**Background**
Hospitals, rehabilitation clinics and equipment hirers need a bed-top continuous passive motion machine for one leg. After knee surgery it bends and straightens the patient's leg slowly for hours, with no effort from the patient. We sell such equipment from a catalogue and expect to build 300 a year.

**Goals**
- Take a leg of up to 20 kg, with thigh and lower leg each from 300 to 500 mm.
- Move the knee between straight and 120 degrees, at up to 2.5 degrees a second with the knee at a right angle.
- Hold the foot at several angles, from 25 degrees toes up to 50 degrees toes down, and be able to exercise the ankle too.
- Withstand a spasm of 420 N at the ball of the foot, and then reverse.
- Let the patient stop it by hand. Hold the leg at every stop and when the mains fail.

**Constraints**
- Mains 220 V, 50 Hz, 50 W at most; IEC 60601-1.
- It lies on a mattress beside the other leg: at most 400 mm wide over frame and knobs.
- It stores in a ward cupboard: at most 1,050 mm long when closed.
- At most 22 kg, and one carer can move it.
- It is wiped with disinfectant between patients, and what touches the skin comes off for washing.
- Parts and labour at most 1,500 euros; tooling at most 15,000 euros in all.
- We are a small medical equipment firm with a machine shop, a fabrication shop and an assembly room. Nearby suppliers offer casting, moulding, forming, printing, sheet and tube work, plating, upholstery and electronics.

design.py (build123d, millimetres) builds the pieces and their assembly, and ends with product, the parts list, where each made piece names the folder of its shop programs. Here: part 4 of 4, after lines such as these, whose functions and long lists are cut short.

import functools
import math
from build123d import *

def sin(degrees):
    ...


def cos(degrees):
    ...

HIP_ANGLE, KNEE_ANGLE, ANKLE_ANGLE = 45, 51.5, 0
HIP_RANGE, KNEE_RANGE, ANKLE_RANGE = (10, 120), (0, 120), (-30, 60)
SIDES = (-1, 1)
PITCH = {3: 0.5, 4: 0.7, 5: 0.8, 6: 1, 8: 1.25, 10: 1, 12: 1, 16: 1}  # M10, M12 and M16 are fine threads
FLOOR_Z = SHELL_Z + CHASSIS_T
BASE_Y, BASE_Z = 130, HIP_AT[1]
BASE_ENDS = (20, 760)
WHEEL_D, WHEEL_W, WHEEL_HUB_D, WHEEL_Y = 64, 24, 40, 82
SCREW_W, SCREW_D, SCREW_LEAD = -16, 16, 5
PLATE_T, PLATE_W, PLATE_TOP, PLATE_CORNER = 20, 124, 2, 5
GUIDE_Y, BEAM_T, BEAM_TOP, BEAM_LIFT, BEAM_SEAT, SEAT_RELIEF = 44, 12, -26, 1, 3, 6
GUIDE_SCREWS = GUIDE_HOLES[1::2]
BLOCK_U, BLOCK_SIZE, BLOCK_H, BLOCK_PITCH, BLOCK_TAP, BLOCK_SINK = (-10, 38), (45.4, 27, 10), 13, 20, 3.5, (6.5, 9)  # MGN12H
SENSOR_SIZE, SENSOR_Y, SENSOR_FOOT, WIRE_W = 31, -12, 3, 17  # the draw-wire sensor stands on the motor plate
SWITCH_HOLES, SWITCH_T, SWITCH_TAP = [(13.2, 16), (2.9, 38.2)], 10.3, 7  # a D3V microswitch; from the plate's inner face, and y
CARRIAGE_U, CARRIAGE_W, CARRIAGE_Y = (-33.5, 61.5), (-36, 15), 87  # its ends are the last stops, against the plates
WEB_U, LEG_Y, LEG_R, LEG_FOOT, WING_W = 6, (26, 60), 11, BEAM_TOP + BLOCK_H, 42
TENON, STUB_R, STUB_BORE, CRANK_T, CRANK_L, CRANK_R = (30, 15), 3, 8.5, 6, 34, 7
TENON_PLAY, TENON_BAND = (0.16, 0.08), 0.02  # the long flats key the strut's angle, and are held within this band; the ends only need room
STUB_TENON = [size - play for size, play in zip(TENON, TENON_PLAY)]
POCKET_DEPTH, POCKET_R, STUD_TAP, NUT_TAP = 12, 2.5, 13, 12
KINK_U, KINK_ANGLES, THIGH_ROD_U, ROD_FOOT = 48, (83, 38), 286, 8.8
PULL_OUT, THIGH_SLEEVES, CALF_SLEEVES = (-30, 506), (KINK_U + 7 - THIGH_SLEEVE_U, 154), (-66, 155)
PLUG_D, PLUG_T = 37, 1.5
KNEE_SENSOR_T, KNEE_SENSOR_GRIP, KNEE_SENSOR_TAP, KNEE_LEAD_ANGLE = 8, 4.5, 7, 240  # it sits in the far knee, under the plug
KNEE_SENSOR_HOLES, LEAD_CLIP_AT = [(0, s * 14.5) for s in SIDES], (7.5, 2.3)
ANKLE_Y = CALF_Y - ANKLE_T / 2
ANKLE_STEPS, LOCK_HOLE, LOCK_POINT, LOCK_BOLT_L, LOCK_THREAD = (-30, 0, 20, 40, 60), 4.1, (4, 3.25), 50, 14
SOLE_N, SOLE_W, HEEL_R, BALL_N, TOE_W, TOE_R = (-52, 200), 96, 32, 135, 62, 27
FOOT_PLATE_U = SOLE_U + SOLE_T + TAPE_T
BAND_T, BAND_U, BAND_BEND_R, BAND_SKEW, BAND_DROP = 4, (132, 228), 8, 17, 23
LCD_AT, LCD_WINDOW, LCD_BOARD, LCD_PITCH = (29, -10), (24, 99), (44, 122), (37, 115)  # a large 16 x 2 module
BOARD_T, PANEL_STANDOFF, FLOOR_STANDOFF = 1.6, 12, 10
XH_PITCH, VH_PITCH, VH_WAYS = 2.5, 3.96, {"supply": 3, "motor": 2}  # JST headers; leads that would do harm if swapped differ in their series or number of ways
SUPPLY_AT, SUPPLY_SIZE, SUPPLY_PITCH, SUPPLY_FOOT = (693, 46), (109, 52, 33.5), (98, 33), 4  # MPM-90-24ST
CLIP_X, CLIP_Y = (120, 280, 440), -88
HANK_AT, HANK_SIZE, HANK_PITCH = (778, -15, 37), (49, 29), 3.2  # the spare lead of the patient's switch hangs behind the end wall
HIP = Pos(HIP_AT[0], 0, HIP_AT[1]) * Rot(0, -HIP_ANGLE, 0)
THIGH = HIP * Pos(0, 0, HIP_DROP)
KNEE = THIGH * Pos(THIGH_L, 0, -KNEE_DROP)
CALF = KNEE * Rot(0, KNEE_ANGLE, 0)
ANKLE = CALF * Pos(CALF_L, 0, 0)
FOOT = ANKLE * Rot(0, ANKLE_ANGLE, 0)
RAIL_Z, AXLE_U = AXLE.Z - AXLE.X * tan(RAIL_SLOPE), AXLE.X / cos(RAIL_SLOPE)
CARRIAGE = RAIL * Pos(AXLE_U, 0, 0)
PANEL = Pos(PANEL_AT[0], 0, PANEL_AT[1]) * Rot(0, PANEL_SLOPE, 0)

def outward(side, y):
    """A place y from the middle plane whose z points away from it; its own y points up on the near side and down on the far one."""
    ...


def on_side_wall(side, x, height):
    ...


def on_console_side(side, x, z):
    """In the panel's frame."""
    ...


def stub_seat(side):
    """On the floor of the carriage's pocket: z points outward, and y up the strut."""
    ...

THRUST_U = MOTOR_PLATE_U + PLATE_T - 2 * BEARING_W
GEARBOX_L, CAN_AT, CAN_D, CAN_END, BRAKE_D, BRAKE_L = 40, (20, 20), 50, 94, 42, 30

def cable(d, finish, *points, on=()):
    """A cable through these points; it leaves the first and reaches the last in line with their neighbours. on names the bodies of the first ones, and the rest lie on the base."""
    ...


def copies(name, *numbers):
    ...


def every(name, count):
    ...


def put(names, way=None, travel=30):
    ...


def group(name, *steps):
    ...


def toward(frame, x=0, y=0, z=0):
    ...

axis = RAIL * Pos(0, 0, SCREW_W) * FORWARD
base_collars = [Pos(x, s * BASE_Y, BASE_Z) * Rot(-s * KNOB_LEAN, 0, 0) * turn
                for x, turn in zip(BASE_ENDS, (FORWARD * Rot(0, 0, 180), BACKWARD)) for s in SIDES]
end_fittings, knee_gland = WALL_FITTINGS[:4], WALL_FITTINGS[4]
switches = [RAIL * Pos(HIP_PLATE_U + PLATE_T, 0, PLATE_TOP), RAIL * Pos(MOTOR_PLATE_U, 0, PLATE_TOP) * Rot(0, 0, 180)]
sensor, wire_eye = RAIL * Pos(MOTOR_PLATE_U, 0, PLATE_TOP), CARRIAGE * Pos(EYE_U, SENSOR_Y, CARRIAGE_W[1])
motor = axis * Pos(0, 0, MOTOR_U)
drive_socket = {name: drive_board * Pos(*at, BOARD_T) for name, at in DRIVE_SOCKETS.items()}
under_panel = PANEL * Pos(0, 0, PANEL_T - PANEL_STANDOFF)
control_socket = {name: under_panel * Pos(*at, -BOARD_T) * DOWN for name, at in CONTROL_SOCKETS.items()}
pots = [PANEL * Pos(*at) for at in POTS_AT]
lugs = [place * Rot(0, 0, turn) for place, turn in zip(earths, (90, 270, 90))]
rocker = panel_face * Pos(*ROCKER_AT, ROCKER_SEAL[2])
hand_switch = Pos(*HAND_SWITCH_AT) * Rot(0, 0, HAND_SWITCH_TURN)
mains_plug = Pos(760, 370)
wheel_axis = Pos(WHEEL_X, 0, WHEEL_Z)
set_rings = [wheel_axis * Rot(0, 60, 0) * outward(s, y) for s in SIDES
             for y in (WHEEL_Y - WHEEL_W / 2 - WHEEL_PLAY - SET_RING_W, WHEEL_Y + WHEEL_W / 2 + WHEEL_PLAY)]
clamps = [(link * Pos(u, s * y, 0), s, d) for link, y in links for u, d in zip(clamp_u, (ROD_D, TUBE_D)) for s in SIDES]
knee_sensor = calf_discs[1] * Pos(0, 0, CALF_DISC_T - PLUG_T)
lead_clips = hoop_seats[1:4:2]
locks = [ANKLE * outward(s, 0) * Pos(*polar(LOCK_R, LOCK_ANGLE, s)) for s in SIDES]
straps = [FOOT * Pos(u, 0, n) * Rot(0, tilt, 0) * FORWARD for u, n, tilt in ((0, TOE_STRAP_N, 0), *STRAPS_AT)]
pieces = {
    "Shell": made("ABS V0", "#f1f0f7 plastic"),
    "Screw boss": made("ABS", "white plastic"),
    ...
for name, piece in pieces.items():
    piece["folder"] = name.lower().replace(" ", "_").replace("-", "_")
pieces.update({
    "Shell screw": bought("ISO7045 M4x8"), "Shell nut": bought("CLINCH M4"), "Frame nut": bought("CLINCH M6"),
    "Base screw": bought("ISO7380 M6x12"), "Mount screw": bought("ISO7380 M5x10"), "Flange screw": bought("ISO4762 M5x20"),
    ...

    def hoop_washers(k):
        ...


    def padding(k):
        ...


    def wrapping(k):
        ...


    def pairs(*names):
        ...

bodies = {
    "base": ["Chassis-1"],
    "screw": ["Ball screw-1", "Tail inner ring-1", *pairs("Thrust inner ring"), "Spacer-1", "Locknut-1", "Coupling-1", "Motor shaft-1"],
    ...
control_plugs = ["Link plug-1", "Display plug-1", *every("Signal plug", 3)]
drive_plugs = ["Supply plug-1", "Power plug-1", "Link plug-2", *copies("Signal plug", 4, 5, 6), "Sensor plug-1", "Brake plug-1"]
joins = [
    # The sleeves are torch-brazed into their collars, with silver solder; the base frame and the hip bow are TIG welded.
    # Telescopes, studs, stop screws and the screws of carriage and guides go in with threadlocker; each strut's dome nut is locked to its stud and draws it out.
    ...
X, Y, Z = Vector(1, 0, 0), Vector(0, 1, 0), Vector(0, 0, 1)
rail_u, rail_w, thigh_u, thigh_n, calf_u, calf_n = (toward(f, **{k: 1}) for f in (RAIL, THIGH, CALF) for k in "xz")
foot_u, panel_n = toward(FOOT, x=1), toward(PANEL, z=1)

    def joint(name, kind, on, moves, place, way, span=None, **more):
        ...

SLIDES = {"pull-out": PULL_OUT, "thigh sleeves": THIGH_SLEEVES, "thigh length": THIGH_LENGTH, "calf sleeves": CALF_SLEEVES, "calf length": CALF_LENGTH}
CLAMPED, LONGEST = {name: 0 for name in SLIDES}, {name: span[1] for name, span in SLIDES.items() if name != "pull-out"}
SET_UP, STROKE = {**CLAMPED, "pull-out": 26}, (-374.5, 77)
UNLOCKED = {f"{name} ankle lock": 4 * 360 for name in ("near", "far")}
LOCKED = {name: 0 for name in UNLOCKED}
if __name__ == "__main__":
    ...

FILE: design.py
    def telescope(name, on, moves, place, way, knob, slider):
        """It is set with the drive braked and the other slides clamped."""
        held = {other: 0 for other in ("carriage", *SLIDES) if other != name}
        return joint(name, "slide", on, moves, place, way, SLIDES[name], after=held, holds_by=[f"Star knob-{knob}", f"{slider}-1"])

    joints = [
        joint("carriage", "slide", "base", "carriage", CARRIAGE * Pos(0, 0, SCREW_W), rail_u, STROKE, after=SET_UP),
        joint("screw", "hinge", "base", "screw", axis * Pos(0, 0, THRUST_U), rail_u),
        joint("pull-out", "slide", "base", "pull-out", Pos(BASE_ENDS[0], -BASE_Y, BASE_Z), -X, PULL_OUT, after={"carriage": 0, **LONGEST}, holds_by=["Star knob-1", "Pull-out arm-1"]),
        joint("hip", "hinge", "pull-out", "hip bow", HIP, -Y, [a - HIP_ANGLE for a in HIP_RANGE]),
        telescope("thigh sleeves", "hip bow", "thigh sleeves", clamps[0][0], thigh_u, 5, "Thigh rod"),
        telescope("thigh length", "thigh sleeves", "thigh", clamps[2][0], thigh_u, 7, "Thigh tube"),
        joint("knee", "hinge", "thigh", "calf", KNEE, Y, [a - KNEE_ANGLE for a in KNEE_RANGE], after=SET_UP),
        telescope("calf sleeves", "calf", "calf sleeves", clamps[4][0], calf_u, 9, "Calf rod"),
        telescope("calf length", "calf sleeves", "ankle hubs", clamps[6][0], calf_u, 11, "Calf tube"),
        *(joint(name, "screw", "ankle hubs", name, place * Pos(0, 0, ANKLE_Y), Y * s, (0, (LOCK_THREAD + 1) * 360 / PITCH[6]), pitch=PITCH[6], comes_out=True)
          for name, place, s in zip(UNLOCKED, locks, SIDES)),
        joint("ankle", "hinge", "ankle hubs", "foot", ANKLE, Y, [a - ANKLE_ANGLE for a in ANKLE_RANGE], after=UNLOCKED, holds_by=["Ankle bolt-1", "Foot bracket-1"]),
        joint("wheel frame", "slide", "base", "wheel frame", Pos(BASE_ENDS[1], -BASE_Y, BASE_Z), X, (-27, 85), comes_out=True, holds_by=["Star knob-3", "Near wheel arm-1"]),
        *(joint(name, "hinge", "wheel frame", name, wheel_axis * outward(s, WHEEL_Y), Y) for name, s in zip(("near wheel", "far wheel"), SIDES)),
        *(joint(name, "hinge", "base", name, pots[k], panel_n, (-135, 135), holds_by=[f"Potentiometer-{k + 1}", f"Potentiometer shaft-{k + 1}"])
          for k, name in enumerate(("speed knob", "force knob"))),
    ]
    stops = [{"joint": name, "at": end, "between": [f"Stop screw-{2 * k + 1}", f"{slider}-1"]}
             for k, (name, slider) in enumerate(zip(SLIDES, ("Pull-out arm", "Thigh rod", "Thigh tube", "Calf rod", "Calf tube"))) for end in SLIDES[name]]

    def ways(first, *rest):
        return {"put": [first] if isinstance(first, str) else first, "path": [list(move) for move in rest]}

    def both(name, travel=30, first=1, inward=False):
        """The near and the far copy, each along y."""
        return [put(f"{name}-{first + k}", Y * (-s if inward else s), travel) for k, s in enumerate(SIDES)]

    wall_n = [toward(on_side_wall(s, 0, 0), z=1) for s in SIDES]
    end_n, foot_n = toward(end_fittings[0], z=1), toward(FOOT, z=1)

    def guide(k):
        """The blocks are pushed aside for the screws that they cover."""
        blocks, first = copies("Guide block", 2 * k - 1, 2 * k), (k - 1) * len(GUIDE_SCREWS) + 1
        covered = {f"Rail screw-{first + n}": any(abs(u - AXLE_U - at) < BLOCK_SIZE[0] / 2 + 3 for at in BLOCK_U) for n, u in enumerate(GUIDE_SCREWS)}
        return group(f"guide {k}", put(f"Rail beam-{k}"), put([f"Guide rail-{k}", *blocks], rail_w), put([c for c in covered if not covered[c]], rail_w),
                     {**put([c for c in covered if covered[c]], rail_w), "aside": {c: list(-rail_u * 200) for c in blocks}})

    drive_unit = group(
        "drive unit", put("Hip plate-1"), put(["Limit switch-1", "Switch lever-1"], rail_w), put(pairs("Switch screw"), rail_w),
        guide(1), put("@guide 1", rail_u), guide(2), put("@guide 2", rail_u), put(pairs("Beam screw"), -rail_u, 40),
        group("carriage", put("Carriage-1"), put(["Ball screw-1", "Ball nut-1"], rail_u, 500), put(every("Flange screw", 4), rail_u, 200),
              put(["Tail outer ring-1", "Tail inner ring-1"], -rail_u), put("Wire eye-1", rail_w), put("Eye screw-1", rail_w)),
        ways("@carriage", rail_u * 15, rail_w * 60), put(every("Block screw", 16), rail_w, 40),
        put("Motor plate-1", rail_u, 60), put(copies("Beam screw", 3, 4, 5, 6), rail_u, 65),
        *(put([f"Thrust outer ring-{k}", f"Thrust inner ring-{k}"], rail_u, 60) for k in (1, 2)),
        put("Retainer-1", rail_u, 40), put(pairs("Mount screw"), rail_u, 45),
        *(put(name, rail_u, 40) for name in ("Spacer-1", "Locknut-1")),
        put("Wire sensor-1", rail_w), put(pairs("Sensor screw"), rail_w, 45),
        put(["Limit switch-2", "Switch lever-2"], rail_w), put(copies("Switch screw", 3, 4), rail_w),
        put("Coupling-1", rail_u), put("Motor bracket-1", rail_u, 60), put(copies("Mount screw", 3, 4, 5, 6), rail_u, 75),
        group("motor", put(["Gearmotor-1", "Motor shaft-1"]), put(every("Rubber mount", 4), -rail_u, 40)), put("@motor", rail_u),
        ways(copies("Motor nut", 1, 3), -rail_u * 8, -rail_w * 90), ways(copies("Motor nut", 2, 4), -rail_u * 8, rail_w * 30))

    shell = group(
        "cover", put("Shell-1"), *(ways(f"Slot lip-{k + 1}", -wall_n[k // 2] * 20, -Z * 120) for k in range(4)),
        *(ways(copies("Screw boss", *range(3 * k + 1, 3 * k + 4)), Y * -s * 25, -Z * 170) for k, s in enumerate(SIDES)),
        put(pairs("Gland", "Fuse holder"), end_n, 40), ways(every("Wall nut", 4), -end_n * 35, -Z * 90),
        put("Gland-3", wall_n[1], 40), ways("Wall nut-5", -wall_n[1] * 20, -Z * 110), put("Panel gasket-1", panel_n))

    panel = group(
        "panel", put("Panel-1"), put([*every("Panel standoff", 9), "Earth stud-3"], panel_n, 20), put("Overlay-1", panel_n),
        put("Lens-1", -panel_n, 50), put("Display-1", -panel_n, 50),
        group("control board", put("Control board-1"), put(every("Key", 6), panel_n), put(control_plugs, -panel_n)),
        put("@control board", -panel_n, 50), put(every("Board screw", 9), -panel_n, 40),
        *(put([f"Potentiometer-{k}", f"Potentiometer shaft-{k}"], -panel_n, 60) for k in (1, 2)),
        put(pairs("Potentiometer nut"), panel_n), put(["Speed knob-1", "Force knob-1"], panel_n), put("Rocker gasket-1", panel_n), put("Rocker switch-1", panel_n, 40),
        *(put(name, -panel_n, 45) for name in ("Ring terminal-3", "Lock washer-3", "Nut-3")))

    base_frame = [
        *(group(f"rail {k}", put(f"Base tube-{k}"), put(f"Base collar-{k}", -X), put(f"Base collar-{k + 2}", X)) for k in (1, 2)),
        group("base frame", put("Cross bar-1"), put("@rail 1", Z), put("@rail 2", Z), put("Cross bar-2", -Z), put(every("Foot", 4), -Z))]

    pull_out = group(
        "hip", put("Hinge tube-1"), *both("Hip ring", 40), put(pairs("Thigh rod"), toward(HIP * Rot(0, -KINK_ANGLES[0], 0), x=1)), *both("Hinge bush"),
        group("near arm", put("Pull-out arm-1"), put("Arm stud-1", Y)), put("@near arm", -Y, 130), put("Far pull-out arm-1", Y, 130))

    def wheel_arm(k, name, outer, inner):
        way = -Y * SIDES[k]
        return [put(f"{name} wheel arm-1"), put(f"Set ring-{outer}", way, 115), put([f"Wheel hub-{k + 1}", f"Tyre-{k + 1}"], way, 105),
                put(f"Set ring-{inner}", way, 80), put(copies("Ring screw", outer, inner), toward(set_rings[0], x=1), 40)]

    wheel_frame = group("wheel frame", *wheel_arm(0, "Near", 2, 1), put("Arm stud-2", Y), group("grip", put("Grip core-1"), put("Grip-1", Y, 120)), put("@grip", Y, 80),
                        group("far arm", *wheel_arm(1, "Far", 4, 3)), put("@far arm", Y, 70))

    def sleeve_group(k, along):
        return group(f"sleeve {k}", put(f"Sleeve-{k}"), put(f"Rod collar-{k}", -along), put(f"Tube collar-{k}", along))

    def clamped(number, normal):
        """Stop screw and star knob of one of the eight collars, as soon as its slider is in."""
        return [put(f"Stop screw-{number + 2}", -normal), put(f"Star knob-{number + 4}", Y * clamps[number - 1][1])]

    def strut_side(k, name):
        out = Y * SIDES[k - 1]
        return [put(f"Strut stub-{k}", out, 45), put(f"Strut stud-{k}", out, 65),
                group(f"strut {k}", put(f"{name} strut-1"), put([f"Ankle bush-{k}", f"Mode seat-{k}"], out)), put(f"@strut {k}", out, 40),
                put(f"Strut washer-{k}", out), put(f"Strut nut-{k}", out)]

    def thigh_side(k, name):
        return [sleeve_group(k, thigh_u), put(f"@sleeve {k}", thigh_u, 200), *clamped(k, thigh_n),
                group(f"thigh end {k}", put(f"{name} thigh disc-1"), put(f"Thigh tube-{k}", -thigh_u), put(f"Knee buffer-{k}", Y * SIDES[k - 1])),
                put(f"@thigh end {k}", thigh_u, 130), *clamped(k + 2, thigh_n)]

    def calf_side(k, name):
        """Clamped to its length, it goes on as one piece: its journal into the strut's bush, and the knee screw follows at once."""
        out = Y * SIDES[k - 1]
        return [group(f"calf end {k}", put(f"Calf disc-{k}"), put([f"Knee bush-{k}", f"Stop pin-{k}"], -out), put(f"Set screw-{k}", calf_n), put(f"Calf rod-{k}", calf_u)),
                sleeve_group(k + 2, calf_u),
                group(f"calf side {k}", put(f"{name} ankle hub-1"), put(f"Calf tube-{k}", -calf_u), put(f"@sleeve {k + 2}", -calf_u, 110), *clamped(k + 6, calf_n),
                      put(f"@calf end {k}", -calf_u, 195), *clamped(k + 4, calf_n)),
                put(f"@calf side {k}", out, 60), put(f"Knee washer-{k}", out), put(f"Knee screw-{k}", out, 50)]

    def ankle_lock(k):
        out = Y * SIDES[k - 1]
        return [group(f"lock {k}", put(f"Ankle knob-{k}"), put(f"Ankle bolt-{k}", -out), put(f"Knob plug-{k}", out)), put(f"@lock {k}", out, 45)]

    def pad(k, normal, *more):
        foam, cover, edge = padding(k)
        return [group(f"pad {k + 1}", put(foam), put(cover, normal, 100), put(edge, normal, 100), *more), put(f"@pad {k + 1}", normal, 80)]

    def wrap_up(k, along, normal):
        band, edge, patch, tape = wrapping(k)
        return [{"put": [band], "in_place": "wound"}, put(tape, along, 100), {"put": [edge], "in_place": "wound"}, put(patch, normal)]

    shoe = [put("Foot plate-1", foot_n, 100), put(pairs("Foot screw"), -foot_u), put(pairs("Foot washer"), foot_u), put(pairs("Dome nut"), foot_u),
            put(copies("Wide tape", 3, 4), -foot_u),
            group("boot", put("Sole pad-1"), put("Sole binding-1", -foot_u), put("Boot-1", -foot_u, 140), *both("Boot binding"),
                  *(put(copies("Strap tape", k + 1, k + 3, k + 5), Y * s) for k, s in enumerate(SIDES))),
            put("@boot", -foot_u, 140), put("Toe strap-1", foot_n, 110),
            *(put(f"Instep strap-{k + 1}", toward(place, z=-1), 80) for k, place in enumerate(straps[1:]))]

    order = [
        put("Chassis-1"), *(ways(copies("Shell nut", *range(4 * k + 1, 4 * k + 5)), -wall_n[k] * 8, Z * 30) for k in (0, 1)),
        put(every("Frame nut", 4) + every("Cable clip", 3), Z), put([*every("Floor standoff", 4), *every("Supply nut", 4), *pairs("Earth stud")], -Z),
        put("Power supply-1", Z), put(every("Supply screw", 4), Z, 40),
        group("drive board", put("Drive board-1"), put(drive_plugs, Z)),
        *(put(pairs(name), Z, 35) for name in ("Ring terminal", "Lock washer", "Nut")),
        drive_unit, put("@drive unit", Z, 50), put(copies("Base screw", 5, 6, 7, 8), -Z), put([*pairs("Middle foot"), "Hatch plug-1"], -Z),
        ways("@drive board", Z * 14.5, -Y * 100), put(copies("Board screw", 10, 11, 12, 13), Z, 110),
        shell, put("@cover", Z, 120), *(put(copies("Shell screw", *range(4 * k + 1, 4 * k + 5)), wall_n[k]) for k in (0, 1)),
        panel, put("@panel", panel_n, 45), *(put(copies("Panel screw", *range(3 * k + 1, 3 * k + 4)), toward(PANEL * on_console_side(s, 0, 0), z=1)) for k, s in enumerate(SIDES)),
        *base_frame, put("@base frame", -Z, 35), put(every("Base screw", 4), -Z),
        pull_out, put("@hip", -X, 580), *(put(f"Stop screw-{k + 1}", toward(base_collars[k], x=-1)) for k in (0, 1)),
        wheel_frame, put("@wheel frame", X, 160),
        *(put(f"Star knob-{k + 1}", toward(place, x=1)) for k, place in enumerate(base_collars)),
        *(step for build in (strut_side, thigh_side, calf_side) for k, name in ((1, "Near"), (2, "Far")) for step in build(k, name)),
        put("Knee magnet-1", Y), put("Knee sensor-1", Y), put(pairs("Knee sensor screw"), Y), *both("Knee plug"),
        group("foot bracket", put("Foot bracket-1"), *both("Mode bush"), *both("Mode screw", inward=True)),
        put("@foot bracket", Z, 80), *both("Pivot screw", inward=True), *both("Stop screw", first=11, inward=True), *ankle_lock(1), *ankle_lock(2), *shoe,
        put(pairs("Thigh hoop"), thigh_n, 80), put(hoop_washers(0), thigh_n), put(every("Hoop screw", 4), thigh_n),
        put(pairs("Calf hoop"), calf_n, 80), put(hoop_washers(1), calf_n), put(copies("Hoop screw", 5, 6, 7, 8), calf_n),
        put(pairs("Hoop tape"), thigh_n, 80), put(copies("Hoop tape", 3, 4), calf_n, 80),
        put("Apron tape-1", -thigh_u), group("apron", put("Hip apron-1"), put(pairs("Apron seam"), thigh_n)), put("@apron", -thigh_u, 90), put("Hip flap-1", thigh_n, 80),
        *pad(0, thigh_n, put("Knee tongue-1", -Y), put("Tongue binding-1", -Y)), *pad(1, calf_n),
        *wrap_up(0, thigh_u, thigh_n), *wrap_up(1, calf_u, calf_n), put(["Patient switch-1", "Mains plug-1"], Z),
    ]

    # Mains, 220 V 0.3 A: cord > gland > a T1A fuse in each core > two-pole rocker > medical supply, with two means of patient protection. Earth: cord > chassis > panel.
    # 24 V 3.75 A from the supply to the drive board: 3.5 A fuse > stop relay > DRV8874 bridge (6 A peak) > gearmotor, 2.2 A rated and 2.7 A at the bridge's limit.
    # The motor takes that much only while it creeps off a straight knee, at half voltage; at full speed it takes 1.5 A, and the mains give 48 W.
    # The bridge's direction input also pulls its reference down through R10, so whatever the controller asks, straightening is limited to 1.0 A.
    # 24 V 0.5 A through a resettable fuse and the relay's second contact: the brake, 0.2 A, which a transistor releases while the motor runs, and the relay's own coil.
    # The coil holds itself through both limit switches, the patient's switch and a transistor that conducts only while the controller keeps pulsing it.
    # Whichever opens, and without mains, the bridge is cut off and the brake holds the leg. Only the start key pulls the relay in again; held down, it passes by the limit switches.
    # 5 V 0.5 A from the drive board's converter: the draw-wire sensor, and by the link cable the control board, its display, both potentiometers and the knee sensor.
    # The knee sensor reads the angle at the hinge itself, so the frame's flexing doesn't count; its lead comes through the far wall to the control board.
    # The draw-wire sensor gives the carriage's place, with 71 to 528 mm of its 750 out. The controller stops if the two disagree by more than the frame can flex.
    # The controller learns the leg's own load along the stroke, and reverses when the current passes that by the force knob's setting: 420 N bending and 210 N straightening at most.
    # Plugs: supply VH 3, motor VH 2, brake XH 2, draw-wire sensor XH 4, link XH 12 and display XH 13; only switches, or only 5 V inputs, share the XH 3 on a board.
    CORE, CORD, LEAD, WIRE, RIBBON = 2.2, 6.4, 3, 1.6, 1.2
    terminal = {name: Pos(*SUPPLY_AT, FLOOR_Z + 11) * Pos(end * (SUPPLY_SIZE[0] / 2 - 1), 5 * s, 0) for name, end, s in (("+", -1, -1), ("-", -1, 1), ("N", 1, -1), ("L", 1, 1))}
    fuse_tab = [[place * Pos(-2.4 * s, -3 * s, -27) for s in SIDES] for place in end_fittings[2:]]
    rocker_tab = [[rocker * Pos(5 * pole, 7 * end, -27) for end in (1, -1)] for pole in SIDES]  # its poles lie side by side along the rocker's axis, and each has a tab at either end
    lug_end, cord_end, floor = [place * Pos(13, 0, 2) for place in lugs], end_fittings[1] * Pos(0, 0, -8), CORD / 2

    def plugged(socket, height=10, shift=0):
        return [socket * Pos(0, shift, height + rise) for rise in (7, 0)]

    def slack_rows(d, y, pitch, *turns):
        """Slack on the bed, in rows along x that come toward the housing. Each turn has its x and the way that it points."""
        return [(x + way * run, y - pitch * (k + 0.5) + pitch / 2 * side, d / 2) for k, (x, way) in enumerate(turns)
                for run, side in ((-pitch, 1), *((pitch / 2 * sin(a), cos(a)) for a in range(0, 181, 45)), (-pitch, -1))]

    # The knee sensor's lead has a loop at the knee for its bend and the thigh tube's travel, and 0.9 m of slack on the bed for the hip, the sleeves and the pull-out
    knee_lead = [*(("calf", knee_sensor * Rot(0, 0, -KNEE_LEAD_ANGLE) * Pos(r, 0, 5)) for r in (PLUG_D / 2, 40)),
                 *(("thigh", THIGH * Pos(at)) for at in ((284, 148, -22), (279, 172, -22), (288, 190, -10), (302, 178, 4), (303, 150, 14))),
                 *(("thigh sleeves", THIGH * Pos(at)) for at in ((294, 120, 18), (277, 104, 18))),
                 *(("thigh sleeves", clip * Pos(run, *LEAD_CLIP_AT)) for clip in lead_clips[::-1] for run in (12, 0, -12)),
                 *(("hip bow", at) for at in ((-112, 108, 134), (-124, 124, 104))),
                 *(("pull-out", at) for at in ((-127, 150, 66), (-122, 162, 28), (-105, 168, 6), (-80, 168, LEAD / 2), (-55, 168, LEAD / 2)))]
    on_bed = [(50, 168, LEAD / 2), *slack_rows(LEAD, 198, 24, (570, 1), (140, -1)), (560, 150, LEAD / 2), (585, 150, LEAD / 2)]
    hank = [Pos(HANK_AT) * Pos(HANK_PITCH * layer, (HANK_SIZE[0] + HANK_PITCH * turn) * cos(angle), (HANK_SIZE[1] + HANK_PITCH * turn) * sin(angle))
            for layer in range(3) for turn in range(3)[::1 - 2 * (layer % 2)] for angle in range(225, -135, -45)]

    cables = [
        cable(CORD, "black PVC", mains_plug * Pos(0, 0, 11), (735, 370, 9), (700, 370, floor), *slack_rows(CORD, 370, 42, (560, -1), (740, 1), (110, -1)),
              (700, 220, floor), (760, 180, floor), (788, 120, floor), (796, 85, 8), (808, 64, 26), (812, 60, 48),
              end_fittings[1] * Pos(0, 0, 24), end_fittings[1] * Pos(0, 0, 10), cord_end),

        cable(CORE, "brown PVC", cord_end * Pos(0, 1.5, 0), (753, 62, 58), (744, 50, 58), (742, 40, 64), fuse_tab[1][0]),
        cable(CORE, "blue PVC", cord_end * Pos(0, -1.5, 0), (754, 57, 56), (744, 30, 54), (742, 16, 62), fuse_tab[0][0]),
        cable(CORE, "green PVC", cord_end * Pos(1.8, 0, 0), (756, 62, 52), (759, 63, 32), (757, 53, 15), (752, 39, 13), lug_end[0]),
        cable(CORE, "green PVC", lug_end[1], (752, -21, 18), (751, -26, 36), (744, -27, 110), (731, -25, 140), (723, -14, 147), lug_end[2]),
        cable(CORE, "brown PVC", fuse_tab[1][1], (741, 30, 92), (733, -15, 103), (722, -44, 110), rocker_tab[1][0]),
        cable(CORE, "blue PVC", fuse_tab[0][1], (741, 6, 90), (728, -25, 94), (711, -44, 109), rocker_tab[0][0]),
        cable(CORE, "brown PVC", rocker_tab[1][1], (721, -60, 109), (730, -42, 90), (738, -5, 60), (750, 35, 46), (760, 48, 33), (756, 51, 23), terminal["L"]),
        cable(CORE, "blue PVC", rocker_tab[0][1], (710, -60, 109), (729, -47, 86), (738, -8, 54), (750, 26, 43), (760, 38, 33), (756, 41, 23), terminal["N"]),
        *(cable(CORE, colour, terminal[name], (631 - 2 * s, 46 + 5 * s, 22), (624 - 2 * s, 30, 27), (628 - 2 * s, -10, 38), (646 - 2 * s, -50, 49), (664 - 2 * s, -78, 50),
                *plugged(drive_socket["supply"], 15, VH_PITCH * s)) for s, name, colour in zip(SIDES, "+-", ("red PVC", "black PVC"))),
        *(cable(CORE, colour, motor * Pos(CAN_AT[0] + 2 * s, CAN_END - 3, CAN_AT[1] - 7.8), (672, 92, 71 - 2 * s), (662 + 2 * s, 78, 58), (662 + 2 * s, 20, 51),
                (667 + 2 * s, -35, 49), (680 + 2 * s, -76, 51), *plugged(drive_socket["motor"], 15, 2 * s)) for s, colour in zip(SIDES, ("red PVC", "black PVC"))),
        *(cable(WIRE, colour, motor * Pos(CAN_AT[0] + 12, -27 - BRAKE_L, CAN_AT[1] + 2 * s), (698 + 2 * s, -66, 61), (700 + s, -80, 54),
                *plugged(drive_socket["brake"], shift=XH_PITCH / 2 * s)) for s, colour in zip(SIDES, ("orange PVC", "black PVC"))),
        *(cable(WIRE, colour, switches[0] * Pos(3 * s - 8, -49, SWITCH_T / 2),
                *((x, y + s, z) for x, y, z in ((21 + s, -70, 62), (21, -86, 52), (24, -89, 28), (42, CLIP_Y, 15))),
                *((x + run, CLIP_Y + s, FLOOR_Z + 4) for x in CLIP_X for run in (-20, 20)),
                *((x, y + s, z) for x, y, z in ((560, CLIP_Y, 15), (580, CLIP_Y, 17), (600, -88, 32), (618, -87, 47), (631, -86, 46))),
                *plugged(drive_socket["bent"], shift=2.5 * s)) for s, colour in zip(SIDES, ("yellow PVC", "black PVC"))),
        *(cable(WIRE, colour, switches[1] * Pos(-3 * s - 8, -49, SWITCH_T / 2),
                *((x + s, y, z) for x, y, z in ((591, 62, 109), (602, 72, 105), (616, 72, 88), (621, 66, 58), (622, 40, 48), (623, -10, 47), (634, -50, 54), (643, 2 * s - 79, 48))),
                *plugged(drive_socket["straight"], shift=2.5 * s)) for s, colour in zip(SIDES, ("white PVC", "black PVC"))),
        cable(LEAD, "grey PVC", sensor * Pos(25, SENSOR_Y - SENSOR_SIZE / 2, 18), (608, -42, 121), (613, -66, 110), (628, -77, 78), (650, -84, 51), *plugged(drive_socket["position"])),
        {"d": 0.5, "finish": "steel", "through": [[body, list(place.position), list(-rail_u)] for body, place in (
            ("base", sensor * Pos(-4, SENSOR_Y, WIRE_W - PLATE_TOP)), ("carriage", wire_eye * Pos(13, 0, 2)))]},  # the sensor's wire, which its spring drum keeps taut
        cable(5, "grey PVC", *plugged(control_socket["link"])[::-1], (666, -47, 105), (632, -62, 62), *plugged(drive_socket["link"])),
        cable(RIBBON, "grey PVC", *plugged(control_socket["display"])[::-1], (642, -11, 121), (626, -10, 129), under_panel * Pos(*LCD_AT) * Pos(14, 0, -BOARD_T - 8)),
        *(cable(RIBBON, colour, pot * Pos(5 * k, -13, -4), *((x + 1.5 * k, y, z + k) for x, y, z in way), *plugged(control_socket[name], shift=2.5 * k))
          for pot, name, way in ((pots[0], "speed", ((650, 52, 135), (650, 51, 124), (654, 45, 119))), (pots[1], "force", ((700, 52, 132), (692, 48, 121), (679, 41, 119))))
          for k, colour in zip((-1, 0, 1), ("black PVC", "white PVC", "red PVC"))),
        cable(LEAD, "black PVC", *plugged(drive_socket["patient"])[::-1], (735, -58, 48), (742, -41, 48), *(end_fittings[0] * Pos(0, 0, z) for z in (-14, 10, 24)),
              (805, -41, 47), (806, -52, 43), (798, -52, 34), (795, -32, 30), (796, -8, 31), (791, 4, 27), (783, 2, 19), (779, -12, 14), (778, -32, 13), *hank[:-1], (784.4, -45, 9), (785, -75, 22), (783, -100, 35),
              (779, -125, 33), (781, -145, 18), hand_switch * Pos(-8, 0, 8), hand_switch * Pos(0, 0, 6)),
        cable(LEAD, "black PVC", *(at for body, at in knee_lead), *on_bed, (612, 150, 12), (634, 150, 55), (640, 146, 86), *(knee_gland * Pos(0, 0, z) for z in (28, 10, -14)),
              (646, 72, 102), (660, 52, 114), (671, 35, 116), *plugged(control_socket["knee"]), on=[body for body, at in knee_lead]),
    ]

    def keying_flats(seat, width):
        """Both are cut in one finish pass, and gauged."""
        return [{"at": list((seat * Pos(0, s * width / 2, POCKET_DEPTH / 2)).position), "place": TENON_BAND} for s in SIDES]

    product = {
        "name": "JK-C1 lower limb CPM machine",
        "yearly": 300,
        "pieces": pieces, "bodies": bodies, "joins": joins, "joints": joints, "stops": stops, "order": order, "cables": cables,
        "loops": [{"between": ["ankle hubs", "carriage"], "at": list(ANKLE.position), "axis": list(Y)}],
        "couples": [{"follows": "screw", "drive": "carriage", "ratio": -360 / SCREW_LEAD, "between": ["Ball screw-1", "Ball nut-1"], "unit": True}],
        "bends": [*([f"Slot lip-{k + 1}", f"Strut {name}-{k // 2 + 1}"] for k in range(4) for name in ("stub", "stud")),
                  *([f"Switch lever-{k}", "Carriage-1"] for k in (1, 2)), *([f"Knee buffer-{k}", f"Stop pin-{k}"] for k in (1, 2))],
        # 1.1 N m on a lead of 5 at 85% gives 1175 N, 2.7 A give 1450 N, and the brake holds 3.7 kN; 250 rpm give 21 mm/s, which is 4 degrees a second with the knee at 90.
        # Straightening, 1.0 A give 550 N: 285 N a side, where a star knob at 2 N m holds 500 by friction, and 23 N m or 170 MPa in a thigh rod.
        # A 20 kg leg asks 310 N at the ankle from 15 degrees on. Off straight it asks at most 300 N as drawn, 410 N for 450 + 450 and 650 N at the longest setting.
        # That couple bends each pull-out arm with 26 N m, 186 MPa at an index hole; 420 N of spasm make it 335 MPa and the stall 455, where the tempered arm yields at 850.
        # The stall gives 268 MPa in a base tube, 385 in a strut, 165 in its key, 190 in the stub's neck and 75 in the carriage's pocket, and 2.8 kN on a guide block.
        "drives": [{"joint": "carriage", "by": ["Gearmotor-1", "Motor shaft-1"], "rated": 1175, "peak": 1450, "speed": 21, "brake": True}],
        "tools": [{"on": "Calf pad-1", "at": list((CALF * Pos(sum(BAND_U) / 2, 0, 0)).position), "payload_kg": 20}],
        "tolerances": {
            "Carriage": {"general": "ISO 2768-mK", "datums": [[BLOCK_U[1], -GUIDE_Y, LEG_FOOT], [CARRIAGE_U[0], 0, SCREW_W]],
                         "features": [flat for s in SIDES for flat in keying_flats(stub_seat(s), TENON[1])]},
            "Strut stub": {"general": "ISO 2768-mK", "datums": [[STUB_BORE, 0, 0], [0, 0, POCKET_DEPTH]], "features": keying_flats(Location(), STUB_TENON[1])}},
        "beside": ["Patient switch-1", "Mains plug-1"],
        "show": [{"move": {**CLAMPED, **move}, "seconds": seconds} for move, seconds in (
            (UNLOCKED, 0.3), ({"ankle": ANKLE_STEPS[2]}, 0.5), (LOCKED, 0.3), ({"carriage": -340}, 2), ({"carriage": 75}, 2.4), ({"carriage": 0}, 0.7))],
        "carries": [{"on": ["Thigh pad-1"], "newtons": 110}, {"on": ["Calf pad-1"], "newtons": 90}],
        # A leg in spasm pushes with the ball of the foot until the drive reverses: 120 MPa in the foot plate, and 1.8 kN on the point of each ankle bolt.
        "spec": {"grams": 19000, "volts": 220, "watts": 50,
                 "loads": [{"on": "Foot plate-1", "newtons": 420, "way": list(foot_u), "at": list((FOOT * Pos(FOOT_PLATE_U, 0, BALL_N)).position)}]},
    }
